Many homes have roller blinds worked by a loop of bead chain. People with high windows, weak hands or many blinds want them motorised without replacing the blind. They need a chain roller blind motor: a battery drive fixed beside the window that pulls the existing chain, with a small remote. It also answers to a phone over Bluetooth and to buttons on its front, and it stops by itself at stored top and bottom positions.

A householder fits it with two 3.5 mm countersunk wood screws and lays in the chain without tools. The loop must stay taut against the wall, as EN 13120 asks for child safety. The drive lives indoors beside a sunlit window and charges from a 5 V USB-C phone charger. If the remote's battery is small enough to swallow, reaching it must take a tool.

This is a middle-priced product. The maker is a small-appliance firm with moulding, electronics and assembly lines, and the usual suppliers of castings, pressings, machined and sintered parts, gears, springs, motors and cells.

| Target | Value |
|---|---|
| Volume | 60,000 kits a year |
| Load on the chain | 2.5 kg |
| Motor rating | 4 W at 7.4 V |
| 1.5 m of bead chain at full load | 65 s at most |
| Power off | blind stays where it is |
| Between charges, one full-load up and down a day | 60 days |
| Chains | 4.5 mm beads at 6, 9 or 12 mm pitch; plain cord of 2.7 to 4.5 mm |
| Chain tension | adjustable over 8 mm after the screws are in |
| Drive on the wall | 220 mm long, 50 mm wide, 50 mm deep at most |
| Remote | 125 x 40 x 13 mm at most |
| Whole kit | 450 g at most |

**Design reasoning**

**From the chain to a gear ratio**

2.5 kg is 24.5 N on one strand. For beads at 6 mm pitch I take twelve pockets, which puts the beads on a 23.2 mm circle. The wheel then needs 24.5 N x 11.6 mm = 0.28 N·m. Passing 1.5 m in 65 s means 23 mm/s, or 19.2 rpm.

A 370-size brushed motor at 4 W gives 4.5 mN·m at 5,625 rpm. The speed target allows a ratio of up to 5,625 / 19.2 = 293. The lower limit depends on losses, and those depend on how the blind is held with the power off.

An in-line planetary gearbox with bevels is efficient, but the blind would drive it backwards, so it needs a brake. Standing the motor parallel to the wheel's axis avoids the right-angle turn. But the motor with its encoder is 37 mm long. With 5 mm of shaft, two 1.8 mm walls and 5 mm behind for a wall plate, that makes 50.6 mm before any clearance, over the 50 mm limit.

A worm turns the corner, gives most of the reduction and holds the load. With module 0.4 on a 6.4 mm pitch circle, its lead angle is atan(0.4 / 6.4) = 3.6 degrees, which locks from a friction of about 0.06. The price is efficiency. I estimate 0.35 for the greased worm and its bearings, 0.9 for the spur pairs and 0.94 for the bushes, 0.295 in all. The ratio must then be at least 0.284 / (0.0045 x 0.295), about 214.

I choose 32 x 30/12 x 36/12 = 240. That gives 4.5 mN·m x 240 x 0.295 = 0.32 N·m at 23 rpm. A single spur pair after the worm would need 12:90, and at module 0.6 the large gear would be 54 mm across, wider than the drive may be.

**Two cells, one motor and a wheel in a narrow body**

7.4 V means two lithium cells in series. At 0.54 A for 65 s each way, 60 days take about 1,170 mAh. Cells of 14500 size hold about 800 mAh and fail, so I take 18650 cells of 2,000 mAh. Four of them would add 92 g to a kit of about 368 g and pass 450 g. End to end, two cells would lengthen a 180 mm body by 67 mm, to 247 mm. Side by side they are 37 mm wide and fit a 45 mm body.

The order from the round end is therefore wheel, motor, battery. The gearbox lies behind the wheel, with its gears on two levels. The main board lies in front of the cells, directly behind the buttons. The body is 38 mm deep.

**Keeping beads, cord and wheel in place**

Pitches of 6, 9 and 12 mm share a 72 mm turn, with twelve, eight and six ribs. Beads at 9 mm would land on the ribs of a twelve-pocket wheel, so one universal wheel loses. The kit holds four acetal wheels, the last with a V-groove of 16 degrees a side for cord. They are moulded with four radial slides. Rib flanks that face away from their slide lean back, so they release from the mould and don't hook a bead.

A fixed wall 0.5 mm outside the wheel keeps the beads in. The wheel slides onto two flats of the shaft, and a ring on the removable cover keeps it there. The cover slides on from the round end until a sprung detent locks it, so laying in a chain takes no tools.

**Tension at the wall**

A separate tension pulley would add a moving part to the chain's path. Instead the whole drive slides on its wall plate and locks in five positions 2.5 mm apart, a range of 10 mm. The acetal plate carries a tongue with a pawl, which clicks from step to step as the drive is pulled taut by hand. The drive stands 5 mm off the wall, which leaves the tongue room to bend.

A tab on the tongue would free it with 6 N, and a cover on a sloping detent would pull off with 9 N. A child can do either, and the loop then hangs slack. So the tongue ends inside the drive in all five positions, and the cover's detent has a nearly square face. A 1.5 mm hex key opens both. Pushed in beside the pawl from the flat end, it bends the tongue toward the wall; through a 2 mm hole in the cover, it presses the detent down. Plate and cover lock by hand, so only slackening or changing the chain later takes the key. A 50 N pull on the cover presses on the detent's 2.5 x 0.75 mm face with about 27 MPa, which ABS bears. The detent's sprung arm is the weaker part. It is 8 mm wide and 1.6 mm thick, and the pull bends it sideways 13.75 mm from its root: 50 x 13.75 / 17.1 = 40 MPa. That is about where ABS yields, and the arm twists as well, so a hard pull may still free the cover. Before release the arm must be widened, or backed by a stop at its side. The pawl is 8 mm wide with a 1 mm bite, so even 65 N of pull presses on it with only about 8 MPa.

**The load path**

The bridge limits the motor to 0.92 A, which I estimate at 0.57 N·m. That is 49 N on beads, and 65 N on thin cord, which lies at 8.8 mm radius. I size for that. The shaft is C45, hardened and ground to 5.94 mm, in two oil-filled bronze bushes. The pull acts 9.6 mm beyond the front bush's middle and the bushes are 15.5 mm apart, so it puts 65 x 25.1 / 15.5 = 105 N on the front one. The gear's tooth force adds about 35 N in the worse direction. 140 N over 6 x 4 mm is 5.8 MPa, still light for 30 rpm.

Worm thrust reaches about 14 N. I keep it off the motor: a 684 ball bearing takes it both ways, and the motor's flatted shaft only slides in a slot of the worm. The worm wheel is sintered bronze, hobbed on its reamed bore. The second cluster and the output gear are sintered steel.

The gear case must hold shaft, pins and worm in line, so case and lid are die-cast zinc, each reamed in one jig. At this volume the dies pay. Four screws fix the case under the wheel deck of the front shell.

The shells, cover and keys are moulded ABS, mostly 1.8 mm thick on the drive and 1.5 mm on the remote, with draft. The seam's edges down the drive's sides, where two mould halves shut on each other, lean 3.5 degrees.

**Position, wiring and the remote**

Stored limits need a count, since running time changes with load. A six-pole magnet on the motor's rear shaft passes two Hall latches: 3 x 240 = 720 cycles per wheel turn, or 0.1 mm of chain each. Six wires run from there to the main board and three from the battery. None crosses a moving joint.

The remote has its own radio board, three dome switches and a CR2032 cell. A hatch closes the cell in. A snap would yield at about 5 N by estimate, which a fingernail may manage, so the hatch hooks in at one end and a 2.2 mm screw holds the other. A washer that grips the thread keeps the screw in the hatch.

**Building and opening it**

The gearmotor is built and greased as a unit. The button strip is staked into the front shell, then the board and gearmotor are screwed in. The plugs go in through the empty battery bay; the battery's needs a second hand to hold the pack. The rear shell closes with five screws. Wheel, cover and plate lie loose in the box with the hex key (still to be added to the parts list), and the householder puts them on. Replacing the battery means removing those five screws.

**Against the brief**

- Volume: the moulded, cast and sintered parts suit 60,000 a year, but cavities and cycle times are still to be worked out.
- Load: met by calculation, on estimated losses. Beads get 27 N against 24.5 N; the thickest cord, at 12.1 mm radius, gets 26 N, only 7% over. The worm's friction is to be tested; if it is higher, the ratio must rise.
- Rating: met, 4 W at 7.4 V.
- Time: met by calculation at 7.4 V, about 53 s, and 58 s with a weak motor. A nearly empty battery slows it, by how much I have yet to calculate. Thin cord lies at 8.8 mm radius and runs slower, about 70 s at the same wheel speed.
- Holding without power: to be tested. There is no brake, and a friction below about 0.06 could let the blind creep, which would call for one.
- Charge: about 100 days of motor energy; standby drain is to be tested, and may average 0.57 mA over the 60 days.
- Chains and cord: met for the three bead pitches, each with its own wheel. The cord fits the fourth, but its grip at full load is to be tested.
- Tension range: met, 10 mm. EN 13120: to be tested. Tongue and cover are meant to open only with a tool; whether a child's nail can still free them, or a 50 N pull the cover once its detent is strengthened, belongs to the test.
- Drive size: met. It is 180 mm long, 45 mm wide, and 43 mm from the wall.
- Remote: met, 112 x 36 x 11.8 mm.
- Mass: met by estimate, 368 g; a piece-by-piece sum reaches 389 g.
- Wood screws, fitting the chain without tools, USB-C socket and buttons: met. The model doesn't yet hold the charger, radio and Hall chips; with them, charging, Bluetooth and stopping at the stored positions are to be tested.
- Access to the coin cell: met. The hatch opens only when its screw is turned out; whether it stays shut in a fall is to be tested.
- Sunlight: yellowing of the white ABS and the battery's heat are to be tested; the ABS may need a UV-stabilised grade.
- Price: not costed.

Two more weak spots stay open. There is no slip clutch, so a 150 N tug puts 150 x 11.6 / 10.8 = 161 N on an output gear tooth, about 225 MPa by estimate. Either the sintered steel's grade is shown to bear that, or a clutch goes in. And nothing is sealed, so the drive is for dry rooms; the buyer has yet to say whether that is enough.

The tongue, the cover's detent and the hatch's screw protect children, so I won't release the kit before all three are tested.

design.py (build123d, millimetres) builds the pieces and their assembly, and ends with product, the parts list, where each made piece names the folder of its shop programs. Its other words: bodies: what moves as one, the first standing still; joins: how the copies of a body hold; joints: a tree, each at 0 in the pose drawn; holds_by: the pair that keeps a setting, or hand, or load; stops: copies that meet at the end of a range; couples: gears, screws, belts and cables; followers: pushed along until they touch; cables: drawn only; order: each copy with the way it comes from, and how far; show: about six seconds of the product at work; stands: false if it is held, hung or bolted down; mounted: what a wall, door or bench holds; comes_out: pulls right out; beside: lies by the product; limbs: a latch, tab or flap that bends as part of its piece; yearly: how many are made in a year; spec: the ratings, loads, sizes and flows of such a product; turn: leaves its place by turning; lead: screwed in along its way; drives: what moves each axis; tools: tool points with their payload; tolerances: datums, sizes and fits that matter, by piece. Part 1 of 2:

FILE: design.py
"""Battery drive for the bead chain of a roller blind, with its remote and spare wheels.

The drive's pieces are drawn about the wheel's axis: x across, y toward the flat end, z from the back to the front.
The remote's are drawn about the middle of its back, y toward the stop key.
"""
from functools import cache
from math import acos, atan, atan2, cos, degrees, pi, radians, sin, sqrt, tan

from build123d import *


# Body
LENGTH, WIDTH, DEPTH = 180, 45, 38
NOSE = WIDTH / 2
END = LENGTH - NOSE
WALL, THIN, DRAFT, LEAD_IN = 1.8, 1.6, 0.75, 0.35
INSIDE_R, ROOT_R = THIN / 2, THIN / 4  # inside corners between walls, and at the roots of ribs
SHUT_OFF = 3.5  # lean of the edges along which a mould's halves shut on each other
CROWN_W, CROWN_H, END_R = 3.5, 1.5, 1
RIM = 1.8  # joint between the shells
CEILING = DEPTH - WALL
SEAM_Y, ARCH_HALF, ARCH_RISE, ARCH_BLEND, SEAM_GAP = 39.2, 19.2, 6.6, 3, 0.25
LEDGE_Z, SKIRT_Z, BAY_END = 21.5, 30, 28.5
DECK_Z, SHELF_Z, SEAT, LEDGE_R = 23.6, 34.2, 20.15, 0.3  # wheel bay
GUIDE_R = 14.6  # wall that keeps the beads in the wheel
RECESS_W, RECESS_FLOOR_W, RECESS_DEEP = 17.5, 14, 1
RECESS_Z = DEPTH - RECESS_DEEP
BUTTON_D, BUTTON_HOLE, BUTTON_PITCH, BUTTON_TOP = 11, 11.9, 16.3, 37.8
BUTTON_YS = [END - 22 - k * BUTTON_PITCH for k in range(3)]  # close, stop, open
LED_Y, LED_D = END - 8, 1.5
USB_X, RESET_X = 8.3, 16.6

# Cover
COVER_Z, CAP_DRAFT = 36, 2.6
CAP_Z, COVER_SKIRT_Z = LEDGE_Z + 0.1, SKIRT_Z + 0.1
FLAP_END, SKIRT_START, SLIT_YS, SLIT_W = 25.9, 26.8, (-0.4, 9.8), 1.5
GRIP_Y, GRIP_PITCH, GRIP_W = 28.2, 2.17, 0.9
MARK_DEEP, MARK_SLOPE = 0.45, 30  # grooves and symbols
GRIP_ROWS = [(0, 18), (3.3, 18), (5.4, 18), (5.2, 18), (5.2, 18), (0, 14.7), (0, 9.3), (0, 4.9)]  # each groove's inner and outer x
EXIT_X, EXIT_W, EXIT_TOP = 10.9, 7.4, 34.4  # chain exits
TOE_X, TOE_W, TOE_Z, TOE_TIP_Z, TOE_YS = 16.3, 3.4, 34.4, COVER_Z - 0.5, (37.5, 45.6)
LUG_W, LUG_ZS = 4, (25.6, 27.6)
DETENT_XS, DETENT_Y, DETENT_W, DETENT_BITE, DETENT_TIP = (-10, 5), 36, 8, 0.75, 0.3
DETENT_FLANKS, DETENT_PLAY = (40, 88), 0.15  # the cover goes on with 5 N and comes off only while the detent is pressed
HEX_HOLE = 2  # for the 1.5 mm hex key that presses it

# Screws between the shells: 2.2 mm thread-forming
PILOT, SCREW_CLEAR, HEAD_CLEAR, BOSS_D, POST_D = 1.75, 2.4, 4.6, 5, 7
POST_X, POST_YS, BOARD_SCREW_Y = 16.3, (55, 147.2), 108
POSTS = [(s * POST_X, y) for y in POST_YS for s in (-1, 1)]
BOARD_SCREWS = [(s * POST_X, BOARD_SCREW_Y) for s in (-1, 1)]
TIP_SCREW, TIP_HOLE_Z, LIP_Z, POST_FLOOR = (0, -17), 14, 4, 1.5

# Wall plate and its channel
CHANNEL_HALF, CHANNEL_Z, CHANNEL_START = 12.2, 2.6, 38
HUMP_HALF, HUMP_Z = CHANNEL_HALF + THIN, CHANNEL_Z + THIN
RAIL_W, RAIL_T, RAIL_L, RAIL_YS, RAMP_L, RAMP_H = 2, 1.2, 12, (49, 79, 115), 2.5, 0.6
STEP, STEPS, PAWL_Y, PAWL_BITE = 2.5, 5, 146.5, 1  # the pawl lies in the tightest step; in the others it lies nearer the flat end
OVERRUN = 0.8  # lets the pawl drop into the tightest step
PLATE_START, NOTCH_Z = CHANNEL_START + OVERRUN, CHANNEL_Z + PAWL_BITE + 0.15
RATCHET_Y, RATCHET_Z = PAWL_Y - STEP, NOTCH_Z + 1.1
TONGUE_ROOT, TONGUE_END, TONGUE_W, TONGUE_ZS = 128, PAWL_Y + 0.5, 16, (0.2, 2.2)  # it clicks on with 13 N and ends inside the drive in every step
KEY_RAMP_L, KEY_RAMP_Z = 3, 0.8  # lead a 1.5 mm hex key onto the tongue, beside the pawl
PLATE_HALF, PLATE_BACK, PLATE_WEB, PLATE_FRONT, WING_Z = CHANNEL_HALF - 0.2, -5, 0.8, CHANNEL_Z - 0.2, RAIL_T + 0.15  # the tongue has 5.2 to the wall
WING_R = 0.5  # under the wings, clear of the rails
WING_TIP = 0.8  # thickness at the start of their ramps
PLATE_BODY = CHANNEL_HALF - RAIL_W - WING_R
WALL_HOLES = [(0, 44), (0, 123)]  # for 3.5 mm countersunk wood screws

# Gear train, 32 x 30/12 x 36/12 = 240 to 1
WORM_M, WORM_R, WORM_WHEEL_TEETH = 0.4, 3.2, 32
SPUR_M, PINION_TEETH, MIDDLE_TEETH, OUTPUT_TEETH, SHIFT, BACKLASH = 0.6, 12, 30, 36, 0.5, 0.06
PRESSURE, PINION_STUB, WHEEL_STUB = 20, 0.8, 0.9  # the sintered gears have short teeth with broad tips
LEAD = pi * WORM_M
LEAD_ANGLE = degrees(atan(WORM_M / (2 * WORM_R)))
MOTOR_Y, MOTOR_Z = 38, 16.5
WORM_WHEEL_R = WORM_M * WORM_WHEEL_TEETH / 2
MIDDLE_X, FIRST_X = 6.8, WORM_R + WORM_WHEEL_R
MIDDLE = (MIDDLE_X, sqrt((SPUR_M * (PINION_TEETH + OUTPUT_TEETH) / 2) ** 2 - MIDDLE_X**2))
FIRST = (FIRST_X, MIDDLE[1] + sqrt((SPUR_M * (PINION_TEETH + MIDDLE_TEETH) / 2) ** 2 - (FIRST_X - MIDDLE_X) ** 2))
PIN_D, PIN_L, PIN_Z, PIN_SEAT, CLUSTER_BORE = 2.5, 18, 5.5, 2.48, 2.56
HARD_BORE = 2.6  # the hardened cluster has more play, for what the quench moves
PIN_DRILL, PIN_FLOOR_Z = PIN_D - 0.2, PIN_Z - 0.3  # both ends of a pin lie in blind holes
LID_SEAT, SEAT_POSITION = CLUSTER_BORE, 0.05  # the play in the lid takes up the scatter in the places of the four pin holes
CLUSTER_ZS, WORM_WHEEL_ZS, MIDDLE_ZS, OUTPUT_ZS = (8.6, 19.4), (14.5, 18.5), (8.6, 12.6), (14.5, 18.5)
SHAFT_D, JOURNAL_D, SHAFT_ZS, SHAFT_FLAT, WHEEL_PLAY = 6, 5.94, (3, 33.2), 2, 0.12
COLLAR_D, COLLAR_Z, COLLAR_FLAT = 8, 8, 3.2
PRESS, GEAR_PRESS, BEARING_PRESS = 0.04, 0.02, 0.006  # interferences
BUSH_D, BUSH_L, BUSH_ZS, SHIM_T = 9, 4, (3.6, 19.1), 0.3  # ISO 2795

# The worm runs in a 684 ball bearing, which takes its thrust both ways; the motor's shaft slides in its hub and only turns it
BEARING_BORE, BEARING_D, BEARING_W, BEARING_Y = 4, 9, 4, 30.2
CLIP_GROOVE_D, CLIP_D, CLIP_T = 3.2, 7, 0.6  # DIN 6799
WORM_Y, WORM_L, WORM_THREAD, WORM_SHOULDER_D = 17.6, 18.4, (3.4, 11.4), 5.2
WORM_ROOT_R, WORM_TOP_R, WORM_ROOT_W = WORM_R - 1.2 * WORM_M, WORM_R + WORM_M, 0.28
WORM_SEAT_Z, WORM_SEAT_D = BEARING_Y - WORM_Y, BEARING_BORE + BEARING_PRESS
WORM_GROOVE_ZS = (WORM_SEAT_Z + BEARING_W, WORM_SEAT_Z + BEARING_W + CLIP_T + 0.05)
TIP_BORE, WORM_TIP_D, TIP_POST_L = 2.5, 2.44, 2.8
SLOT_SIZES, SLOT_R, SLOT_DEEP, SLOT_DRILLED = (1.6, 2.1), 0.45, 3.3, 4.5
RING_Y, RING_D, RING_BORE, RING_RELIEF_D, RING_RELIEF_L = BEARING_Y + BEARING_W, BEARING_D - 0.04, 6.45, 7.6, 1.4
RING_L = MOTOR_Y - RING_Y - 0.05

# Gear case
CASE_HALF, CASE_NOSE, CASE_END, CASE_WALL, CAST_R = 18.6, 13.6, MOTOR_Y - 0.4, 1.5, 0.4
CASE_Z, CASE_TOP = 7.5, DECK_Z - THIN
CASE_ROOF, LID_Z = CASE_TOP - CASE_WALL, CASE_Z - CASE_WALL
CASE_SCREW_X, BUSH_BOSS_D, MOTOR_PAD_HALF = 15.4, 12, 12.5
CASE_SCREWS = [(s * CASE_SCREW_X, y) for y in (-1, 33.9) for s in (-1, 1)]
DECK_SCREWS = [(s * CASE_SCREW_X, y) for y in (-1, 14.5) for s in (-1, 1)]
MOUNT_BOSS_Z, PIN_BOSS_ZS, LID_BOSS_Z = 13.2, (CLUSTER_ZS[0] - 0.15, CLUSTER_ZS[1] + 0.2), 3.2
PIN_CAP_D, PIN_CAP_Z = 5, 25.5
SEAT_HALF, SEAT_LIP_D, SEAT_LIP_Y = 5.4, 7.8, BEARING_Y - 0.8
SEAT_RELIEF = (3, BEARING_Y + 0.8)  # the corner of the seat is open beside the worm wheel
NOTCH_W, NOTCH_TOP, MOTOR_SCREW_Y, HEAD_PAD_W = 7.3, 19.7, 35.2, 6.6

# 370-size motor: 2 mm shaft with two flats, two M3 holes 17 mm apart
MOTOR_D, MOTOR_L, MOTOR_BOSS_D, MOTOR_HOLE_X, REAR_BOSS_L = 24.4, 30.8, 6.4, 8.5, 1.2
MOTOR_SHAFT_D, MOTOR_SHAFT_L, MOTOR_FLAT = 2, 5, 0.75
ENCODER_Y, ENCODER_D, ENCODER_HOLE, ENCODER_T, ENCODER_WIRE_Y = MOTOR_Y + MOTOR_L + REAR_BOSS_L, 23, 3, 1, -8.2
MAGNET_Y, MAGNET_T, MAGNET_BORE_END, TAG_HOLE, WIRE_HOLE = ENCODER_Y + 2.6, 2, 1.6, 1.8, 0.8

# Chain wheels, for 4.5 mm beads on a 23.2 mm pitch circle
WHEEL_D, WHEEL_T, WHEEL_Z, PITCH_R, BEAD_D = 28, 9, 26.2, 11.6, 4.5
WHEEL_ROOT, FLANGE_RIM, FLANGE_ROOT = PITCH_R - BEAD_D / 2, 1.2, 1.9
RIBS = {"chain": (12, 45), "wide": (6, 60), "star": (8, 45), "cord": (8, 45)}  # count, and the rib on which two of the four mould slides meet
RADIAL_FLANK, OPEN_FLANK = (0.68, 0.58), (1.27, -0.17)  # from a rib's middle, at its root and at its tip
CORD_D, CORD_R, CORD_V = 4.5, 12.1, 16  # the thickest cord, where it lies, and the half angle that grips it; 2.7 mm cord lies at 8.8
CORD_ROOT, CORD_FLANGE, CORD_HUB_R = 6.6, 3, 6

# Battery, main board and buttons
CELL_D, PACK_Y, PACK_L, PACK_Z = 18.5, 76.3, 67, 13.7
CRADLE_YS, PACK_SEAT_Y, BOARD_REST_Y = (96, 132), 78.8, 86
PAD_W, PAD_L, PAD_T, PAD_Y = 8, 44, 7, 115
BOARD_Z, BOARD_T, BOARD_HALF, BOARD_YS = 28, 1.2, 19.7, (82, 155.2)
BOARD_TOP = BOARD_Z + BOARD_T
USB_Y, USB_H, RESET_Y, RESET_H = 153, 3.26, 153.2, 1.35
USB_LEGS = [(s * 4.32, y) for y in (3, -0.8) for s in (-1, 1)]
PH, ZH = (2, 3.9, 6.25, 4.8), (1.5, 3, 4.6, 3.7)  # JST sockets: pitch, width beyond the outer pins, pins to mouth, height
MOTOR_SOCKET_Y, BATTERY_SOCKET_Y, PLUG_OUT, PIN_HOLE = 90, 110.5, 2.1, 0.75  # both lie on the board's open side, in the groove between the cells
SWITCH_BODY_H, SWITCH_H, TRAVEL = 3.45, 4.3, 0.25
STRIP_ZS, SPINE_X, SPINE_W = (33.65, 34.75), -11.8, 2.8
STAKES = [(SPINE_X, y - BUTTON_PITCH / 2) for y in BUTTON_YS[:2]]
STAKE_D, STAKE_HEAD_D, STAKE_HEAD_H = 1.8, 3.2, 0.8

# Remote
REMOTE_L, REMOTE_W = 112, 36
REMOTE_T, REMOTE_WALL = 11.5, 1.5
REMOTE_RIM = REMOTE_T - REMOTE_WALL
STOP_Y = (REMOTE_L - REMOTE_W) / 2
STOP_D, STOP_CENTRE_D, KEY_D, KEY_GAP, KEY_YS = 27.2, 13.2, 11.3, 0.3, (15.4, 0)
HANG_Y, HANG_D, DISH_D, DISH_BOW = -STOP_Y, 4, 15.5, 0.5
HANG_JOINT_Z, KEY_ZS, KEY_PLAY = 6, (9, REMOTE_RIM, 11.8), 0.05
KEY_FLANGE, KEY_LUG_W, KEY_LUG_L, KEY_TIP_D = 0.9, 2.4, 1.7, 0.9
REMOTE_BOARD_Z, REMOTE_BOARD_T, REMOTE_BOARD_W, REMOTE_BOARD_YS = 6.1, 1, 29, (-28, 52)
REMOTE_BOARD_TOP = REMOTE_BOARD_Z + REMOTE_BOARD_T
REMOTE_SCREWS = [(s * x, y) for x, y in ((10, 23), (9, -20)) for s in (-1, 1)]
HATCH_SCREW = (0, -20)
REMOTE_BOSSES = [*REMOTE_SCREWS, HATCH_SCREW]
REMOTE_BOSS_D, REMOTE_BOSS_Z, REMOTE_HEAD_Z = 4.4, 4.2, 2.9
DOME_BODY_H, DOME_H, COIN_D, COIN_T, COIN_Y = 1.25, 1.5, 20, 3.2, -3.6  # CR2032
HATCH_HALF, HATCH_YS, HATCH_BEVEL, HATCH_GAP = 10.3, (-16, 22.9), 20, 0.05  # the opening for the cell, at its inner edge
CATCH_W, CATCH_ZS = 5, (REMOTE_WALL + 0.1, REMOTE_WALL + 1.2)
EAR_HALF, HATCH_HEAD_Z, HATCH_POST_Z = 3.9, 2.3, 3.4  # the hatch's ear, which takes its screw

LIFT, REMOTE_AT, REMOTE_TURN, SPARES_BEHIND = 18, (40.5, -70), -27, 80

CUT, KEEP, APART = Mode.SUBTRACT, Mode.INTERSECT, Mode.PRIVATE


# Features


def raised(sketch, z0, z1, draft=0, mode=Mode.ADD, end_r=0):
    """Extrudes a sketch in XY from z0 up or down to z1; it narrows by the draft on the way, and end_r rounds the edges at z1."""
    base = Plane((0, 0, z0), z_dir=(0, 0, z1 - z0))
    solids = [Solid.extrude(f.moved(Pos(0, 0, z0)), (0, 0, z1 - z0)) for f in sketch.faces()]
    if draft:
        solids = [s.draft([f for f in s.faces() if abs(f.normal_at().Z) < 0.5], base, draft) for s in solids]
    if end_r:
        solids = [s.fillet(end_r, level_edges(s, z1)) for s in solids]
    return add(solids, mode=mode)


def pad(xs, ys, z0, z1, draft=0, r=0, mode=Mode.ADD, end_r=0):
    """A rectangular pad or pocket between two x and two y."""
    with BuildSketch() as plan:
        with Locations((sum(xs) / 2, sum(ys) / 2)):
            size = abs(xs[1] - xs[0]), abs(ys[1] - ys[0])
            RectangleRounded(*size, r) if r else Rectangle(*size)
    return raised(plan.sketch, z0, z1, draft, mode, end_r)


def pegs(points, d, z0, z1, draft=0, mode=Mode.ADD):
    """Round bosses or holes, d across at z0."""
    end = d / 2 - abs(z1 - z0) * tan(radians(draft))
    return turned([(0, z0), (d / 2, z0), (end, z1), (0, z1)], points, mode)


def turned(profile, points=((0, 0),), mode=Mode.ADD):
    """Revolves a profile of (r, z) about an upright axis at each point."""
    with BuildSketch(Plane.XZ) as section:
        Polygon(*profile, align=None)
    solid = Solid.revolve(section.sketch.face(), 360, Axis.Z)
    return add([solid.moved(Pos(*p)) for p in points], mode=mode)


def lead_in(points, d, z, way):
    """Chamfers the mouths, at z, of holes that run up (1) or down (-1) from there."""
    return turned([(0, z), (d / 2 + LEAD_IN, z), (d / 2 - 0.2, z + way * (LEAD_IN + 0.2)), (0, z + way * (LEAD_IN + 0.2))], points, CUT)


def blind_hole(points, d, z0, z1):
    """A reamed pin hole from z0 to z1, with the drill's point beyond it."""
    way, drill = (1 if z1 > z0 else -1), PIN_DRILL / 2
    return turned([(0, z0), (d / 2, z0), (d / 2, z1), (drill, z1), (drill, z1 + way * 0.5), (0, z1 + way * (0.5 + 0.6 * drill))], points, CUT)


def bore(profile, x=0, mode=Mode.SUBTRACT):
    """Cuts a profile of (r, y), revolved about the motor's axis or one beside it."""
    with BuildSketch() as section:
        Polygon(*profile, align=None)
    return add(Solid.revolve(section.sketch.face(), 360, Axis.Y).moved(Pos(x, 0, MOTOR_Z)), mode=mode)


def across(profile, xs, mode=Mode.ADD):
    """Extrudes a profile of (y, z) between two x."""
    with BuildSketch(Plane.YZ.offset(xs[0])) as section:
        Polygon(*profile, align=None)
    return extrude(section.sketch, xs[1] - xs[0], dir=(1, 0, 0), mode=mode)


def level_edges(builder, z):
    return builder.edges().filter_by(lambda e: all(abs((e @ t).Z - z) < 0.001 for t in (0, 0.5, 1)))


def inside_edges(builder, *zs):
    """The inside corners at these heights."""
    return ShapeList(e for z in zs for e in level_edges(builder, z) if e.is_interior)


def both(x0, x1):
    return (-x1, -x0), (x0, x1)


def about(middle, width):
    return middle - width / 2, middle + width / 2


def bullet(half, end):
    """The body's plan: a half round at the wheel, straight sides to y = end."""
    with BuildSketch() as plan:
        with BuildLine():
            Polyline((half, 0), (half, end), (-half, end), (-half, 0))
            ThreePointArc((-half, 0), (0, -half), (half, 0))
        make_face()
    return plan.sketch


def arched(more):
    """The plan of all that lies on the cover's side of the seam, moved by more."""
    y, far = SEAM_Y + more, 40
    with BuildSketch() as plan:
        with BuildLine():
            Polyline((ARCH_HALF, y), (far, y), (far, -far), (-far, -far), (-far, y), (-ARCH_HALF, y))
            ThreePointArc((-ARCH_HALF, y), (0, y + ARCH_RISE), (ARCH_HALF, y))
        make_face()
        fillet(plan.vertices().filter_by(lambda v: abs(v.X) < far - 1), ARCH_BLEND)
    return plan.sketch


def flatted(d, flat, count=1):
    with BuildSketch() as plan:
        Circle(d / 2)
        with PolarLocations(flat, count):
            Rectangle(d, d, align=(Align.MIN, Align.CENTER), mode=CUT)
    return plan.sketch


def polar(r, angle):
    return r * cos(angle), r * sin(angle)


def gear(module, teeth, shift=0, addendum=1):
    """An involute gear's outline, with a tooth on +x."""
    pitch, alpha = module * teeth / 2, radians(PRESSURE)
    base, tip, root = pitch * cos(alpha), pitch + module * (addendum + shift), pitch - module * (1.25 - shift)
    at_base = (module * (pi / 2 + 2 * shift * tan(alpha)) - BACKLASH) / (2 * pitch) + tan(alpha) - alpha
    half = lambda r: at_base - tan(a := acos(min(base / r, 1))) + a
    radii = [root, (root + tip) / 2, tip]
    with BuildSketch() as plan:
        with BuildLine():
            for k in range(teeth):
                middle, step = 2 * pi * k / teeth, 2 * pi / teeth
                rising, falling = ([polar(r, middle + s * half(r)) for r in radii] for s in (-1, 1))
                ThreePointArc(*rising)
                ThreePointArc(rising[2], polar(tip, middle), falling[2])
                ThreePointArc(*falling[::-1])
                Line(falling[0], polar(root, middle + step - half(root)))
        make_face()
    return plan.sketch


def half_width(z):
    return NOSE - (z - RIM) * tan(radians(DRAFT))


def crowned(half, z0, draft, end):
    """The outer form: drafted sides under a flat front with a shallow round edge."""
    edge = half - (DEPTH - CROWN_H - z0) * tan(radians(draft))
    with BuildPart() as form:
        with BuildSketch(Plane.XZ) as side:
            with BuildLine():
                Polyline((edge, DEPTH - CROWN_H), (half, z0), (0, z0), (0, DEPTH), (edge - CROWN_W, DEPTH))
                TangentArc((edge - CROWN_W, DEPTH), (edge, DEPTH - CROWN_H), tangent=(1, 0))
            make_face()
        revolve(axis=Axis.Z, revolution_arc=-180)
        with BuildSketch(Plane.XZ):
            add(side.sketch_local)
            mirror(about=Plane.YZ)
        extrude(amount=end, dir=(0, 1, 0))
    return form.part


def button_recess(more=0):
    """The sunk field round the buttons; with more, the wall under it."""
    floor, slope = RECESS_FLOOR_W / 2 + more / 4, (RECESS_W - RECESS_FLOOR_W) / 2 / RECESS_DEEP
    with BuildPart() as recess:
        with BuildSketch(Pos(0, BUTTON_YS[-1], RECESS_Z - more)):
            add(bullet(floor, LENGTH / 2))
        with BuildSketch(Pos(0, BUTTON_YS[-1], RECESS_Z - more + 2)):
            add(bullet(floor + 2 * slope, LENGTH / 2))
        loft(ruled=True)
    return recess.part


# The drive's housing


@cache
def skin():
    with BuildPart() as body:
        add(crowned(NOSE, RIM, DRAFT, END + 1))
        split(bisect_by=Plane((0, END, RIM), z_dir=(0, -1, -tan(radians(DRAFT)))))
        flat_end = body.faces().sort_by(Axis.Y)[-1]
        fillet(flat_end.edges().filter_by(lambda e: e.center().Z > RIM + 1), END_R)
    return body.part


def seam_room(more=0, mode=Mode.ADD):
    """The cover's side of the seam, which leans on its way down the sides."""
    return raised(arched(more + 0.1), DEPTH + 1, SKIRT_Z - more, SHUT_OFF, mode)


def cover_room(more=0):
    """What the cover and the wheel take out of the body; with more, the walls round it too."""
    top, far = DEPTH + 1, 40
    with BuildPart() as room:
        seam_room(more)
        pad((more - SEAT, SEAT - more), (-2 * far, 2 * far), SKIRT_Z - more, SHELF_Z - more, DRAFT, mode=CUT)
        pad((-far, far), (-far, BAY_END + more + 0.2), top, LEDGE_Z - more, DRAFT)
        raised(bullet(SEAT - more, far), LEDGE_Z - more, DECK_Z - more, mode=CUT)
    return room.part


@cache
def shell_room(less=0):
    """The inside of the front shell; with less, its walls are that much thinner."""
    wall = WALL - less
    with BuildPart() as room:
        raised(bullet(NOSE - wall, END - wall), RIM, DEPTH - wall, DRAFT)
        chamfer(room.faces().sort_by(Axis.Z)[-1].edges(), 0.9)
        add(cover_room(THIN - less), mode=CUT)
        add(button_recess(wall), mode=CUT)
    return room.part


def ports():
    """Opening for a USB-C plug, with room for its grip, and the pin hole for the reset button beside it."""
    face = Plane.XZ.offset(-END).shift_origin((USB_X, END, BOARD_TOP + USB_H / 2))
    with BuildPart() as holes:
        with BuildSketch(face):
            SlotOverall(9.4, 3.7)
            with Locations((RESET_X - USB_X, (RESET_H - USB_H) / 2)):
                SlotOverall(2.8, 1.6)
        extrude(amount=WALL + 0.8)
        with BuildSketch(face):
            RectangleRounded(12.4, 6.6, 2.6)
        extrude(amount=0.85)
    return holes.part


def hump_notch(mode=Mode.SUBTRACT):
    """The flat end's notch, which the channel of the rear shell fills."""
    return pad(about(0, 2 * HUMP_HALF + 0.6), (END - 3, 2 * END), RIM, RATCHET_Z + 0.1, SHUT_OFF, mode=mode)


def toe_windows():
    """Openings under the seam, through which the cover's toes reach behind the front."""
    with BuildPart() as windows:
        for xs in both(*about(TOE_X, TOE_W + 0.5)):
            pad(xs, (SEAM_Y - 1, TOE_YS[1] + 1.5), SHELF_Z - THIN, CEILING)
        seam_room(mode=CUT)
    return windows.part


def detent_flanks(z, play=0):
    """Where the detent's flanks lie at a height: the gentle one, then the nearly square one that locks the cover."""
    return [(DETENT_Y + s * (DETENT_TIP + room + (COVER_Z + DETENT_BITE - z) / tan(radians(angle))), z) for s, angle, room in zip((-1, 1), DETENT_FLANKS, (0, play))]


def pack_room(play):
    with BuildSketch(Plane.XZ.offset(-PACK_Y)) as section:
        with Locations((0, PACK_Z)):
            SlotOverall(2 * (CELL_D + play), CELL_D + 2 * play)
    return extrude(section.sketch, -PACK_L, mode=CUT)


def make_front_shell(staked=True):
    with BuildPart() as shell:
        add(skin())
        add([cover_room(), button_recess()], mode=CUT)
        add(shell_room(), mode=CUT)
        # Round corners in the steps of deck and shelf; the one beside the cover's rim is smaller
        fillet(inside_edges(shell, LEDGE_Z - THIN, CASE_TOP, SKIRT_Z - THIN, SHELF_Z - THIN), INSIDE_R)
        fillet(inside_edges(shell, LEDGE_Z).filter_by(lambda e: e.length > WALL * 2), LEDGE_R)
        pegs([(0, y) for y in BUTTON_YS], BUTTON_HOLE, STRIP_ZS[0], DEPTH, mode=CUT)
        pegs([(0, LED_Y)], LED_D, STRIP_ZS[0], DEPTH, mode=CUT)
        hump_notch()
        # Wheel deck: pilot of the gear case, screw holes, chain guide and room for the caps over the gear pins
        pegs([(0, 0)], BUSH_BOSS_D + 0.3, CASE_TOP, DECK_Z, mode=CUT)
        pegs(DECK_SCREWS, 2.7, CASE_TOP, DECK_Z, mode=CUT)
        with BuildSketch(mode=APART) as guide:
            Circle(GUIDE_R + THIN)
            Circle(GUIDE_R - 0.1, mode=CUT)
            with Locations((0, 2.6)):
                Rectangle(WIDTH, WIDTH, align=(Align.CENTER, Align.MIN), mode=KEEP)
        raised(guide.sketch, DECK_Z, SHELF_Z, DRAFT)
        fillet(inside_edges(shell, DECK_Z), INSIDE_R)
        pegs([FIRST, MIDDLE], PIN_CAP_D + 0.5, CASE_TOP, PIN_CAP_Z + 0.3, 2, CUT)
        # Post between the chain's strands: it takes the tip screw, and its lug holds the cover down
        pegs([TIP_SCREW], BOSS_D + 0.3, CASE_TOP, LIP_Z, 0.5)
        pad(about(0, 3), (-NOSE + 1, TIP_SCREW[1]), CASE_TOP - 1.5, LIP_Z + 0.3, 0.5)
        pegs([TIP_SCREW], BOSS_D - 0.2, DECK_Z, LUG_ZS[1], 1)
        across([(TIP_SCREW[1], LUG_ZS[0]), (-21.2, LUG_ZS[0]), (-21.7, LUG_ZS[0] + 0.5), (-21.7, LUG_ZS[1]), (TIP_SCREW[1], LUG_ZS[1])], about(0, LUG_W))
        pegs([TIP_SCREW], 2.6, LUG_ZS[1], TIP_HOLE_Z, 0.75, CUT)
        pegs([TIP_SCREW], PILOT, LIP_Z, TIP_HOLE_Z, 0.5, CUT)
        # Windows for the cover's toes, and the sprung detent in the shelf
        add(toe_windows(), mode=CUT)
        with BuildSketch(mode=APART) as slit:
            with Locations((DETENT_XS[0], DETENT_Y)):
                Rectangle(DETENT_XS[1] - DETENT_XS[0] + 1.2, DETENT_W + 2.4, align=(Align.MIN, Align.CENTER))
                Rectangle(DETENT_XS[1] - DETENT_XS[0], DETENT_W, align=(Align.MIN, Align.CENTER), mode=CUT)
        raised(slit.sketch, SHELF_Z - THIN - INSIDE_R, SHELF_Z, mode=CUT)
        foot, tip = detent_flanks(COVER_Z - 0.4), detent_flanks(COVER_Z + DETENT_BITE)
        across([(foot[0][0], SHELF_Z), foot[0], *tip, foot[1], (foot[1][0], SHELF_Z)], (DETENT_XS[1] - 2.5, DETENT_XS[1]))
        # Seat for the battery's end, and rests for the board's
        with BuildPart(mode=APART) as seat:
            for xs in both(7.5, NOSE - WALL + 0.3):
                pad(xs, about(PACK_SEAT_Y, 1.4), CEILING, PACK_Z + 5, 0.5)
            pack_room(0.3)
        add(seat.part)
        for xs in both(BOARD_HALF - 2.5, NOSE - WALL + 0.3):
            pad(xs, about(BOARD_REST_Y, 1.1), CEILING, BOARD_TOP, 0.5)
        # Bosses for the rear shell and the board, and the pegs that are staked over the button strip
        for points, z in ((POSTS[:2], BOARD_Z), (POSTS[2:] + BOARD_SCREWS, BOARD_TOP)):
            pegs(points, BOSS_D, CEILING, z, DRAFT)
            pegs(points, PILOT, z, CEILING + 0.4, 0.5, CUT)
        fillet(level_edges(shell, CEILING).filter_by(lambda e: e.is_closed), ROOT_R)
        pegs(STAKES, 3.4, CEILING, STRIP_ZS[1])
        pegs(STAKES, STAKE_D, STRIP_ZS[1], STRIP_ZS[0])
        if staked:
            pegs(STAKES, STAKE_HEAD_D, STRIP_ZS[0], STRIP_ZS[0] - STAKE_HEAD_H)
        else:
            pegs(STAKES, STAKE_D, STRIP_ZS[0], STRIP_ZS[0] - STAKE_HEAD_H * (STAKE_HEAD_D / STAKE_D) ** 2)
        add(ports(), mode=CUT)
    return shell.part


def make_rear_shell():
    """Back of the drive, with the wall plate's channel and the cradles of motor and battery."""
    lip = NOSE - WALL - 0.12
    with BuildPart() as shell:
        raised(bullet(NOSE, END), 0, RIM)
        chamfer(shell.faces().sort_by(Axis.Z)[0].edges(), 0.8)
        raised(bullet(lip, END - WALL - 0.12), RIM, LIP_Z, 1)
        raised(bullet(lip - 1.2, END - WALL - 1.32), RIM, LIP_Z, mode=CUT)
        pad(about(0, 2 * HUMP_HALF), (CHANNEL_START - THIN, END), RIM, HUMP_Z)
        pad(about(0, 2 * HUMP_HALF), (RATCHET_Y, END), HUMP_Z, RATCHET_Z)
        for y in CRADLE_YS:
            pad(about(0, 2 * CELL_D), about(y, 1.2), RIM, PACK_Z - 4, 0.5)
        pad(about(0, 18), about(MOTOR_Y + MOTOR_L - 4, 1.2), RIM, MOTOR_Z - 7, 0.5)
        pack_room(0)
        with BuildSketch(Plane.XZ.offset(-MOTOR_Y)):
            with Locations((0, MOTOR_Z)):
                Circle(MOTOR_D / 2 + 0.05)
        extrude(amount=-MOTOR_L, mode=CUT)
        # The battery is stopped by two webs on the screw posts at one end, by two ribs at the other; all have ramps
        for xs in both(*about(POST_X, 1.3)):
            pad(xs, (POST_YS[0], PACK_Y - 0.5), RIM, PACK_Z + 3, 0.5)
        across([(PACK_Y, PACK_Z - 2), (PACK_Y, PACK_Z + 3), (PACK_Y - 3, PACK_Z + 3)], (-NOSE, NOSE), CUT)
        stop = PACK_Y + PACK_L + 0.3
        for xs in both(*about(CELL_D / 2, 1.3)):
            pad(xs, (stop, stop + 4), HUMP_Z, PACK_Z + 1, 0.5)
            across([(stop, PACK_Z - 4), (stop + 2.5, PACK_Z + 1), (stop, PACK_Z + 1)], xs, CUT)
        # Screw posts
        for points, top in ((POSTS, BOARD_Z), ([TIP_SCREW], LIP_Z)):
            spread = 2 * (top - RIM) * tan(radians(0.5))
            pegs(points, POST_D + spread, RIM, top, 0.5)
            pegs(points, HEAD_CLEAR + spread, 0, top - POST_FLOOR, 0.5, CUT)
            pegs(points, SCREW_CLEAR, top - POST_FLOOR, top, mode=CUT)
        # Channel, with six ramped rails under mould windows, and the ratchet's notches
        pad(about(0, 2 * CHANNEL_HALF), (CHANNEL_START, END), 0, CHANNEL_Z, mode=CUT)
        for xs in both(CHANNEL_HALF - RAIL_W, CHANNEL_HALF):
            for y in RAIL_YS:
                pad(xs, (y, y + RAIL_L), 0, RAIL_T)
                across(rail_window(y), xs, CUT)
        for k in range(STEPS):
            across(ratchet_tooth(PAWL_Y + k * STEP, CHANNEL_Z, NOTCH_Z), about(0, 8.6), CUT)
    return shell.part


def rail_window(y):
    end = y + RAIL_L
    return [(y, RAIL_T), (end - RAMP_L, RAIL_T), (end, RAIL_T - RAMP_H), (end, HUMP_Z), (y, HUMP_Z)]


def ratchet_tooth(y, z0, z1):
    """A square face, and a ramp of 36 degrees behind it."""
    return [(y, z0), (y, z1), (y - 0.6, z1), (y - 0.6 - (z1 - z0) / tan(radians(36)), z0)]


def cover_cap():
    """The cover's outer form over the wheel, up to the skirts."""
    return crowned(half_width(CAP_Z), CAP_Z, CAP_DRAFT, SKIRT_START)


def cover_skirt():
    """The short skirt between the wide gap and the seam, seen from the side."""
    seam = SEAM_Y - SEAM_GAP
    foot = seam - (COVER_Z - COVER_SKIRT_Z) * tan(radians(SHUT_OFF))
    return [(SKIRT_START, COVER_Z), (BAY_END, COVER_Z - 3), (BAY_END + 0.3, COVER_SKIRT_Z), (foot, COVER_SKIRT_Z), (seam, COVER_Z)]


def make_wheel_cover():
    inside = half_width(CAP_Z) - WALL
    with BuildPart() as cover:
        # Arched tongue with its two skirts, then the cap over the wheel
        raised(arched(-SEAM_GAP), COVER_Z, DEPTH + 1, DRAFT)
        pad((-WIDTH, WIDTH), (SKIRT_START, END), COVER_Z, DEPTH + 1, mode=KEEP)
        across(cover_skirt(), about(0, WIDTH))
        add(skin(), mode=KEEP)
        pad(about(0, 2 * SEAT + 0.5), (FLAP_END, END), COVER_SKIRT_Z, COVER_Z, DRAFT, mode=CUT)
        add(cover_cap())
        raised(bullet(inside, BAY_END), CAP_Z, COVER_Z, CAP_DRAFT - 1, CUT)
        for y in SLIT_YS:
            pad((-WIDTH, WIDTH), about(y, SLIT_W + 0.3), CAP_Z, COVER_Z, DRAFT, mode=CUT)
        across([(FLAP_END, CAP_Z), (FLAP_END + 0.2, COVER_Z), (SKIRT_START, COVER_Z), (SKIRT_START, CAP_Z)], (-WIDTH, WIDTH), CUT)
        # Chain exits, the window for the lug, the toes and the detent's notch
        for xs in both(*about(EXIT_X, EXIT_W + 0.3)):
            pad(xs, (-WIDTH, -5), CAP_Z, EXIT_TOP, DRAFT, mode=CUT)
        pad(about(0, LUG_W + 0.5), (-WIDTH, -5), LUG_ZS[0] - 0.2, LUG_ZS[1] + 0.2, mode=CUT)
        for xs in both(*about(TOE_X, TOE_W)):
            across([(TOE_YS[0], COVER_Z), (TOE_YS[0] + 1.6, TOE_Z), (TOE_YS[1], TOE_Z), (TOE_YS[1], TOE_TIP_Z), (TOE_YS[1] - 1, COVER_Z)], xs)
        across(detent_flanks(COVER_Z, DETENT_PLAY) + detent_flanks(COVER_Z + DETENT_BITE + 0.15, DETENT_PLAY)[::-1], (DETENT_XS[1] - 3, DETENT_XS[1] + 0.5), CUT)
        # Hole for the hex key, clear of the notch's square face
        pegs([(DETENT_XS[1] - 1.25, DETENT_Y - 0.7)], HEX_HOLE, COVER_Z, DEPTH, mode=CUT)
        # Ring that keeps the wheel on its shaft
        turned([(2.5, COVER_Z), (2.7, WHEEL_Z + WHEEL_T + 0.4), (3.5, WHEEL_Z + WHEEL_T + 0.4), (3.7, COVER_Z)])
        # Grip grooves and arrow
        with BuildSketch(mode=APART) as grip:
            for k, (inner, outer) in enumerate(GRIP_ROWS):
                for xs in both(inner, outer) if inner else [(-outer, outer)]:
                    with Locations((sum(xs) / 2, GRIP_Y + k * GRIP_PITCH)):
                        SlotOverall(xs[1] - xs[0], GRIP_W)
            with Locations((0, GRIP_Y + 1.2)):
                Polygon((0, 0), (3.3, 2.6), (1.5, 2.6), (1.5, 4.4), (-1.5, 4.4), (-1.5, 2.6), (-3.3, 2.6), align=None)
        raised(grip.sketch, DEPTH, DEPTH - MARK_DEEP, MARK_SLOPE, CUT)
    return cover.part


def wing_ramps(mode=Mode.SUBTRACT):
    """They lead the plate's wings onto the rails."""
    for xs in both(PLATE_BODY, PLATE_HALF):
        across([(PLATE_START, WING_Z), (PLATE_START + RAMP_L + 1, WING_Z), (PLATE_START, PLATE_FRONT - WING_TIP)], xs, mode)


def make_wall_plate():
    """A hex key, pushed in beside the pawl, bends the tongue toward the wall and frees the drive."""
    half, body, start, (under, top) = PLATE_HALF, PLATE_BODY, PLATE_START, TONGUE_ZS
    with BuildPart() as plate:
        # Tongue, which grows out of the plate with a fillet under its root
        pad(about(0, TONGUE_W), (TONGUE_ROOT - 1, TONGUE_END), under, top)
        pad(about(0, 2 * body), (start, TONGUE_ROOT), WING_Z, PLATE_BACK, 1, 1.5)
        fillet(level_edges(plate, under).sort_by(Axis.Y)[0], 1)
        pad(about(0, 2 * half), (start, TONGUE_ROOT), WING_Z, PLATE_FRONT, r=1.5)
        # The wings carry the drive, so their roots are rounded
        with BuildSketch(Plane.XZ.offset(-start - RAMP_L - 1)) as section:
            foot = body - (WING_Z - PLATE_BACK) * tan(radians(1))
            Polygon((0, PLATE_BACK), (foot, PLATE_BACK), (body, WING_Z), (half, WING_Z), (half, PLATE_FRONT), (0, PLATE_FRONT), align=None)
            fillet(section.vertices().group_by(Axis.X)[-2], WING_R)
            mirror(about=Plane.YZ)
        extrude(amount=TONGUE_ROOT - 1.5 - (start + RAMP_L + 1), dir=(0, 1, 0))
        wing_ramps()
        pad(about(0, 5.6), (WALL_HOLES[0][1] + 4, WALL_HOLES[1][1] - 4), PLATE_BACK, PLATE_WEB, 2, 1.5, CUT, INSIDE_R)
        for xs in both(4, body - 1.4):
            pad(xs, (start + 1.4, TONGUE_ROOT - 3), PLATE_BACK, PLATE_WEB, 2, 1.5, CUT, INSIDE_R)
        across(ratchet_tooth(PAWL_Y - 0.2, top, CHANNEL_Z + PAWL_BITE), about(0, 8))
        for xs in both(4, TONGUE_W / 2):
            across([(TONGUE_END, KEY_RAMP_Z), (TONGUE_END, top), (TONGUE_END - KEY_RAMP_L, top)], xs, CUT)
        turned([(0, PLATE_BACK), (1.95, PLATE_BACK), (1.95, PLATE_FRONT - 1.75), (3.7, PLATE_FRONT), (0, PLATE_FRONT)], WALL_HOLES, CUT)
    return plate.part


def make_button_strip():
    """Three caps."""
    caps = [(0, y) for y in BUTTON_YS]
    with BuildPart() as strip:
        pegs(caps, BUTTON_D + 0.1, STRIP_ZS[1], BUTTON_TOP, 1)
        fillet(strip.edges().group_by(Axis.Z)[-1], 0.4)
        with BuildSketch(Plane.XY.offset(STRIP_ZS[0])):
            with Locations((SPINE_X, BUTTON_YS[1])):
                RectangleRounded(SPINE_W, 2 * BUTTON_PITCH + 4, 0.8)
            with Locations(*caps):
                Circle(BUTTON_D / 2 + 1)
                Rectangle(-SPINE_X, 2.4, align=(Align.MAX, Align.CENTER))
            with Locations(*STAKES):
                Circle(2.4)
                Circle(STAKE_D / 2 + 0.08, mode=CUT)
        extrude(amount=STRIP_ZS[1] - STRIP_ZS[0])
        pegs(caps, BUTTON_D - 2.4, STRIP_ZS[0], BUTTON_TOP - 1.5, 1, CUT)
        pegs(caps, 2, BUTTON_TOP - 1.5, BOARD_TOP + SWITCH_H, 1)
        with BuildSketch(mode=APART) as symbols:
            with Locations(caps[0], Pos(*caps[2]) * Rot(Z=180)):
                Polygon((0, 2), (-2.1, -1.4), (2.1, -1.4), align=None)
            with Locations(caps[1]), GridLocations(0, 1.9, 1, 2):
                Rectangle(3.4, GRIP_W)
        raised(symbols.sketch, BUTTON_TOP, BUTTON_TOP - MARK_DEEP, MARK_SLOPE, CUT)
    return strip.part


def make_light_pipe():
    """Smoked, so its tip is dark until lit."""
    tip, shoulder, foot = LED_D / 2 + PRESS / 2, RECESS_Z - WALL, BOARD_TOP + 1.2
    with BuildPart() as pipe:
        turned([(0, foot), (1.2, foot), (1.3, shoulder), (tip, shoulder), (tip, RECESS_Z - 0.2), (tip - 0.1, RECESS_Z), (0, RECESS_Z)])
    return pipe.part


# Chain wheels


def track(kind):
    """A wheel's root radius, and its flanges' thickness there."""
    return (CORD_ROOT, CORD_FLANGE) if kind == "cord" else (WHEEL_ROOT, FLANGE_ROOT)


def chain_wheel(kind):
    """Two flanges with notched radial ribs between them: beads lie between the ribs, the cord in the notches."""
    rim, middle, (count, joint), (root, flange) = WHEEL_D / 2, WHEEL_T / 2, RIBS[kind], track(kind)
    if kind == "cord":
        notch = [(r, CORD_D / 2 / cos(radians(CORD_V)) + (r - CORD_R) * tan(radians(CORD_V))) for r in (root + 0.3, rim)]
    else:
        notch = [(PITCH_R - 0.9, 0.85), (rim, 2.3)]
    with BuildPart() as spool:
        lower = [(0, 0), (rim - 0.3, 0), (rim, 0.3), (rim, FLANGE_RIM), (root, flange)]
        turned(lower + [(r, WHEEL_T - z) for r, z in lower[::-1]])
        fillet(level_edges(spool, flange) + level_edges(spool, WHEEL_T - flange), INSIDE_R)
    with BuildPart() as wheel:
        with BuildSketch(mode=APART) as ribs:
            for angle in range(joint, joint + 360, 360 // count):
                # No flank hooks a bead: one that looks away from its slide leans back like a sprocket's
                right, left = (OPEN_FLANK if angle % 90 == away else RADIAL_FLANK for away in (75, 15))
                with Locations(Rot(Z=angle)):
                    Polygon((root - 1, -right[0]), (rim - 0.5, -right[1]), (rim - 0.5, left[1]), (root - 1, left[0]), align=None)
        raised(ribs.sketch, FLANGE_RIM / 2, WHEEL_T - FLANGE_RIM / 2)
        turned([(r, middle + s * half) for s in (-1, 1) for r, half in notch[::-s]], mode=CUT)
        add(spool.part)
        # The flanks that the beads press on are rounded at their roots; the cord's ribs are only low grips
        if kind != "cord":
            fillet(wheel.edges(Select.NEW).filter_by(lambda e: e.length > 2), ROOT_R)
        if kind == "star":
            with BuildSketch(mode=APART) as gaps:
                Circle(rim + 1)
                Circle(WHEEL_ROOT + 0.1, mode=CUT)
                with PolarLocations(0, count):
                    Polygon((0, -1.7), (rim + 2, -1.3), (rim + 2, 1.3), (0, 1.7), align=None, mode=CUT)
                fillet(gaps.vertices().sort_by_distance((0, 0, 0))[:2 * count], INSIDE_R)
            raised(gaps.sketch, WHEEL_T - FLANGE_ROOT - INSIDE_R, WHEEL_T, mode=CUT)
        if kind == "cord":
            with BuildPart(mode=APART) as dish:
                raised(sectors(CORD_HUB_R, rim - 2), WHEEL_T, middle, 3)
                turned([(0, WHEEL_T), (rim - 1, WHEEL_T), (root - 1, WHEEL_T - flange + 1.2), (0, WHEEL_T - flange + 1.2)], mode=KEEP)
            add(dish.part, mode=CUT)
            raised(sectors(SHAFT_D / 2 + 1.2, root - 1.1), 0, WHEEL_T - flange, DRAFT, CUT)
        else:
            raised(sectors(SHAFT_D / 2 + 1.5, root - 1.5, INSIDE_R + 0.2), 0, WHEEL_T - 1.5, DRAFT, CUT, INSIDE_R)
        # Slides by hand onto the 6 mm shaft, 4 mm across its two flats; the cover keeps it on
        raised(flatted(JOURNAL_D + WHEEL_PLAY, SHAFT_FLAT + WHEEL_PLAY / 2, 2), 0, SHAFT_ZS[1] - WHEEL_Z, mode=CUT)
        raised(flatted(JOURNAL_D + WHEEL_PLAY + 2 * LEAD_IN, SHAFT_FLAT + WHEEL_PLAY / 2 + LEAD_IN, 2), 0, LEAD_IN + 0.1, 45, CUT)
    return wheel.part


def sectors(inner, outer, r=0):
    with BuildSketch() as plan:
        Circle(outer)
        Circle(inner, mode=CUT)
        with PolarLocations(0, 5):
            Rectangle(WHEEL_D, 1.1, align=(Align.MIN, Align.CENTER), mode=CUT)
        if r:
            fillet(plan.vertices(), r)
    return plan.sketch


def make_chain_wheel():
    return chain_wheel("chain")


def make_wide_pitch_wheel():
    return chain_wheel("wide")


def make_star_wheel():
    return chain_wheel("star")


def make_cord_wheel():
    return chain_wheel("cord")


# Gearmotor


def case_plan(inset=0, end=CASE_END):
    with BuildSketch() as plan:
        with Locations((0, inset - CASE_NOSE)):
            Rectangle(2 * (CASE_HALF - inset), end + CASE_NOSE - inset, align=(Align.CENTER, Align.MIN))
        fillet(plan.vertices().group_by(Axis.Y)[0], CASE_NOSE - inset)
        fillet(plan.vertices().group_by(Axis.Y)[-1], 2.5)
    return plan.sketch


@cache
def case_skin():
    with BuildPart() as body:
        raised(case_plan(), CASE_Z, CASE_TOP, 1, end_r=INSIDE_R + 0.2)  # clears the round corner under the deck
        flare = (CASE_TOP - CASE_Z) * tan(radians(1))
        with BuildSketch(Plane.XZ.offset(-MOTOR_Y)):
            Polygon(*[(s * (MOTOR_PAD_HALF - f), z) for s in (1, -1) for f, z in [(0, CASE_Z), (flare, CASE_TOP)][::s]], align=None)
        extrude(amount=2)
        pegs([(0, 0)], BUSH_BOSS_D, CASE_TOP, BUSH_ZS[1] + BUSH_L, 1.5)
        pegs([FIRST, MIDDLE], PIN_CAP_D, CASE_TOP, PIN_CAP_Z, 2)
        pegs([(DETENT_XS[1] - 1.5, DETENT_Y - 2.6)], 3, CASE_TOP, SHELF_Z - THIN - DETENT_BITE - 0.4, 2)  # stops the cover's detent before it is overbent
    return body.part


def cored_seat():
    """The ball bearing's seat and its lip, as cast."""
    seat, lip = BEARING_D / 2, SEAT_LIP_D / 2
    return [(0, SEAT_LIP_Y - 0.5), (lip, SEAT_LIP_Y - 0.5), (lip, BEARING_Y), (seat - 0.45, BEARING_Y), (seat - 0.3, MOTOR_Y), (0, MOTOR_Y)]


def screw_notches(less=0, mode=Mode.SUBTRACT):
    """The motor's screws come in on the driver, straight through two notches in the nose."""
    with BuildSketch(mode=APART) as plan:
        with Locations(*[(s * MOTOR_HOLE_X, -6) for s in (-1, 1)]):
            Rectangle(NOTCH_W - 2 * less, WIDTH, align=(Align.CENTER, Align.MAX))
    return raised(plan.sketch, CASE_Z, NOTCH_TOP - less, SHUT_OFF, mode)

def make_gear_case(machined=True):
    seat = BEARING_D / 2
    with BuildPart() as case:
        add(case_skin())
        raised(case_plan(CASE_WALL, CASE_END - CASE_WALL), CASE_Z, CASE_ROOF, 1.5, CUT)
        pegs(CASE_SCREWS, 5.4, CASE_ROOF, CASE_Z, 1.5)
        pegs(DECK_SCREWS[2:], 5.4, CASE_ROOF, MOUNT_BOSS_Z, 1.5)
        pegs([FIRST, MIDDLE], PIN_CAP_D, CASE_ROOF, PIN_BOSS_ZS[1], 3)
        pegs([(0, 0)], BUSH_BOSS_D, CASE_ROOF, BUSH_ZS[1] + 0.2, 3)
        # Post for the worm's tip, block for its ball bearing, and pad for the heads of the motor's screws
        pad(about(0, 5.8), (WORM_Y, WORM_Y + TIP_POST_L), CASE_ROOF, MOTOR_Z - 2.7, 2.5, 0.8)
        with BuildSketch(mode=APART) as block:
            with Locations((0, SEAT_LIP_Y)):
                Rectangle(2 * SEAT_HALF, CASE_END - 1 - SEAT_LIP_Y, align=(Align.CENTER, Align.MIN))
            with Locations(SEAT_RELIEF):
                RectangleRounded(SEAT_HALF, SEAT_HALF, CAST_R, align=(Align.MIN, Align.MAX), mode=CUT)
        raised(block.sketch, CASE_ROOF, MOTOR_Z - SEAT_HALF, 1)
        fillet(level_edges(case, CASE_ROOF), CAST_R)
        pad(about(0, 2 * MOTOR_HOLE_X + HEAD_PAD_W), (MOTOR_SCREW_Y, CASE_END - 1), CASE_ROOF, MOTOR_Z - 3.2, 0.5)
        screw_notches()
        bore(cored_seat())
        lead_in([FIRST, MIDDLE], PIN_SEAT, PIN_BOSS_ZS[1], 1)
        if machined:
            pegs([(0, 0)], BUSH_D, CASE_Z, DEPTH, mode=CUT)
            lead_in([(0, 0)], BUSH_D, BUSH_ZS[1] + BUSH_L, -1)
            blind_hole([FIRST, MIDDLE], PIN_SEAT, PIN_BOSS_ZS[1], PIN_Z + PIN_L)
            pegs(CASE_SCREWS + DECK_SCREWS[2:], 2.5, CASE_Z, DEPTH, mode=CUT)
            bore([(0, WORM_Y), (TIP_BORE / 2, WORM_Y), (TIP_BORE / 2, BEARING_Y), (seat, BEARING_Y), (seat, MOTOR_Y - LEAD_IN), (seat + LEAD_IN, MOTOR_Y), (0, MOTOR_Y)])
            for s in (-1, 1):
                bore([(0, MOTOR_SCREW_Y), (1.6, MOTOR_SCREW_Y), (1.6, MOTOR_Y), (0, MOTOR_Y)], s * MOTOR_HOLE_X)
        else:
            pegs([(0, 0)], BUSH_D - 0.6, BUSH_ZS[1], BUSH_ZS[1] + BUSH_L, 2, CUT)
    return case.part


def make_gear_lid(machined=True):
    with BuildPart() as lid:
        raised(case_plan(), CASE_Z, LID_Z, 3)
        pegs([(0, 0)], BUSH_BOSS_D + 0.2, LID_Z, BUSH_ZS[0], 2)
        pegs([FIRST, MIDDLE], 5.4, LID_Z, LID_BOSS_Z, 3)
        pegs([FIRST, MIDDLE], 4.8, CASE_Z, PIN_BOSS_ZS[0], 3)
        fillet([e for z in (LID_Z, CASE_Z) for e in level_edges(lid, z) if e.is_closed], CAST_R)
        # Tongues that close the notches of the case
        with BuildPart(mode=APART) as tongues:
            raised(case_plan(0.1), CASE_Z, NOTCH_TOP, 1.2)
            raised(case_plan(CASE_WALL + 0.1), CASE_Z, NOTCH_TOP, -1.2, CUT)
            screw_notches(0.15, KEEP)
        add(tongues.part)
        pegs(CASE_SCREWS, 2.7, LID_Z, CASE_Z, mode=CUT)
        lead_in([FIRST, MIDDLE], LID_SEAT, PIN_BOSS_ZS[0], -1)
        if machined:
            pegs([(0, 0)], BUSH_D, 0, CASE_Z, mode=CUT)
            lead_in([(0, 0)], BUSH_D, BUSH_ZS[0], 1)
            blind_hole([FIRST, MIDDLE], LID_SEAT, PIN_BOSS_ZS[0], PIN_FLOOR_Z)
        else:
            pegs([(0, 0)], BUSH_D - 0.6, CASE_Z, BUSH_ZS[0], 2, CUT)
    return lid.part


def make_worm():
    """Single start, right-handed. The ball bearing sits between its shoulder and a clip; the slot takes the flats of the motor's shaft."""
    (z0, z1), (g0, g1), tip, shoulder, seat, drill = WORM_THREAD, WORM_GROOVE_ZS, WORM_TIP_D / 2, WORM_SHOULDER_D / 2, WORM_SEAT_D / 2, SLOT_SIZES[0] / 2
    flank, over = tan(radians(PRESSURE)), WORM_TOP_R + 0.1
    with BuildPart() as groove:
        with BuildLine() as path:
            Helix(LEAD, LEAD, WORM_R)
        with BuildSketch(Plane.XZ):
            mouth = WORM_ROOT_W / 2 + (over - WORM_ROOT_R) * flank
            Polygon((WORM_ROOT_R, -WORM_ROOT_W / 2), (over, -mouth), (over, mouth), (WORM_ROOT_R, WORM_ROOT_W / 2), align=None)
        sweep(path=path.line, is_frenet=True)
    with BuildPart() as worm:
        drilled = WORM_L - SLOT_DRILLED
        turned([(0, 0), (tip - 0.3, 0), (tip, 0.3), (tip, z0), (WORM_TOP_R, z0), (WORM_TOP_R, z1 - 0.6), (shoulder, z1), (shoulder, WORM_SEAT_Z), (seat, WORM_SEAT_Z),
                (seat, g0), (CLIP_GROOVE_D / 2, g0), (CLIP_GROOVE_D / 2, g1), (seat, g1), (seat, WORM_L - 0.2), (seat - 0.2, WORM_L),
                (drill + 0.55, WORM_L), (drill, WORM_L - 0.55), (drill, drilled), (0, drilled - 0.6 * drill)])
        pad(about(0, SLOT_SIZES[0]), about(0, SLOT_SIZES[1]), WORM_L, WORM_L - SLOT_DEEP, r=SLOT_R, mode=CUT)
        for k in range(-5, 4):
            add(groove.part.moved(Pos(0, 0, FIRST[1] - WORM_Y + k * LEAD)), mode=CUT)
    return worm.part


def make_bearing_ring():
    """Lies between the ball bearing's outer ring and the motor's face, and centres the motor's boss."""
    outer, inner, relief = RING_D / 2, RING_BORE / 2, RING_RELIEF_D / 2
    with BuildPart() as spacer:
        turned([(relief, 0), (outer - 0.2, 0), (outer, 0.2), (outer, RING_L), (inner, RING_L), (inner, RING_RELIEF_L), (relief, RING_RELIEF_L)])
    return spacer.part


def pinion():
    return gear(SPUR_M, PINION_TEETH, SHIFT, PINION_STUB)


def middle_wheel():
    return gear(SPUR_M, MIDDLE_TEETH, -SHIFT, WHEEL_STUB)


def output_wheel():
    return gear(SPUR_M, OUTPUT_TEETH, -SHIFT, WHEEL_STUB)


def make_worm_cluster(machined=True):
    """Helical worm wheel and first pinion in one, in sintered bronze; it runs in the case's grease."""
    z0, z1 = WORM_WHEEL_ZS
    twist = degrees((z1 - z0) * tan(radians(LEAD_ANGLE)) / WORM_WHEEL_R)
    with BuildPart() as cluster:
        if machined:
            start = gear(WORM_M, WORM_WHEEL_TEETH).face().moved(Location((0, 0, z0), -twist / 2))
            add(Solid.extrude_linear_with_rotation(start, (0, 0, z0), (0, 0, z1 - z0), twist))
        else:
            pegs([(0, 0)], 2 * (WORM_WHEEL_R + WORM_M), z0, z1)
        raised(pinion(), CLUSTER_ZS[0], z0)
        pegs([(0, 0)], 5.8, z1, CLUSTER_ZS[1], 10)
        pegs([(0, 0)], CLUSTER_BORE if machined else PIN_DRILL, *CLUSTER_ZS, mode=CUT)
    return cluster.part


def make_middle_cluster(machined=True):
    """Second wheel and its pinion in one, in hardened sintered steel."""
    with BuildPart() as cluster:
        raised(middle_wheel(), *MIDDLE_ZS)
        raised(pinion(), MIDDLE_ZS[1], CLUSTER_ZS[1])
        pegs([(0, 0)], HARD_BORE if machined else PIN_DRILL, *CLUSTER_ZS, mode=CUT)
    return cluster.part


def make_output_gear():
    with BuildPart() as wheel:
        raised(output_wheel(), *OUTPUT_ZS)
        raised(flatted(COLLAR_D, COLLAR_FLAT + 0.02), *OUTPUT_ZS, mode=CUT)
    return wheel.part


def shaft_profile():
    journal, collar, (z0, z1), top = JOURNAL_D / 2, (COLLAR_D + GEAR_PRESS) / 2, SHAFT_ZS, OUTPUT_ZS[1]
    return [(0, z0), (journal - 0.4, z0), (journal, z0 + 0.4), (journal, COLLAR_Z), (collar, COLLAR_Z), (collar, top - 0.4), (collar - 0.4, top),
            (journal, top), (journal, z1 - 0.5), (journal - 0.5, z1), (0, z1)]


def make_output_shaft():
    with BuildPart() as shaft:
        turned(shaft_profile())
        for xs in both(SHAFT_FLAT, SHAFT_D):
            pad(xs, about(0, 2 * SHAFT_D), WHEEL_Z, SHAFT_ZS[1], mode=CUT)
        pad((COLLAR_FLAT, COLLAR_D), about(0, 2 * COLLAR_D), *OUTPUT_ZS, mode=CUT)
    return shaft.part


def make_battery_pad():
    with BuildPart() as foam:
        pad(about(0, PAD_W), about(0, PAD_L), 0, PAD_T, r=1)
    return foam.part


# Boards


def pin_row(series, ways, y=0):
    return [((k - (ways - 1) / 2) * series[0], y) for k in range(ways)]


def make_main_board():
    with BuildPart() as board:
        pad(about(0, 2 * BOARD_HALF), BOARD_YS, 0, BOARD_T, r=1)
        pegs(POSTS[2:] + BOARD_SCREWS, SCREW_CLEAR, 0, BOARD_T, mode=CUT)
        pegs(pin_row(ZH, 6, MOTOR_SOCKET_Y) + pin_row(PH, 3, BATTERY_SOCKET_Y), PIN_HOLE, 0, BOARD_T, mode=CUT)
        with BuildSketch():
            with Locations(*[(USB_X + x, USB_Y - y) for x, y in USB_LEGS]):
                SlotOverall(1.2, 0.6, rotation=90)
        extrude(amount=BOARD_T, mode=CUT)
    return board.part


def make_encoder_board():
    with BuildPart() as board:
        with BuildSketch():
            Circle(ENCODER_D / 2)
            Circle(ENCODER_HOLE / 2, mode=CUT)
        extrude(amount=ENCODER_T)
        pegs([(s * MOTOR_HOLE_X, 0) for s in (-1, 1)], TAG_HOLE, 0, ENCODER_T, mode=CUT)
        pegs(pin_row(PH, 6, ENCODER_WIRE_Y), WIRE_HOLE, 0, ENCODER_T, mode=CUT)
    return board.part
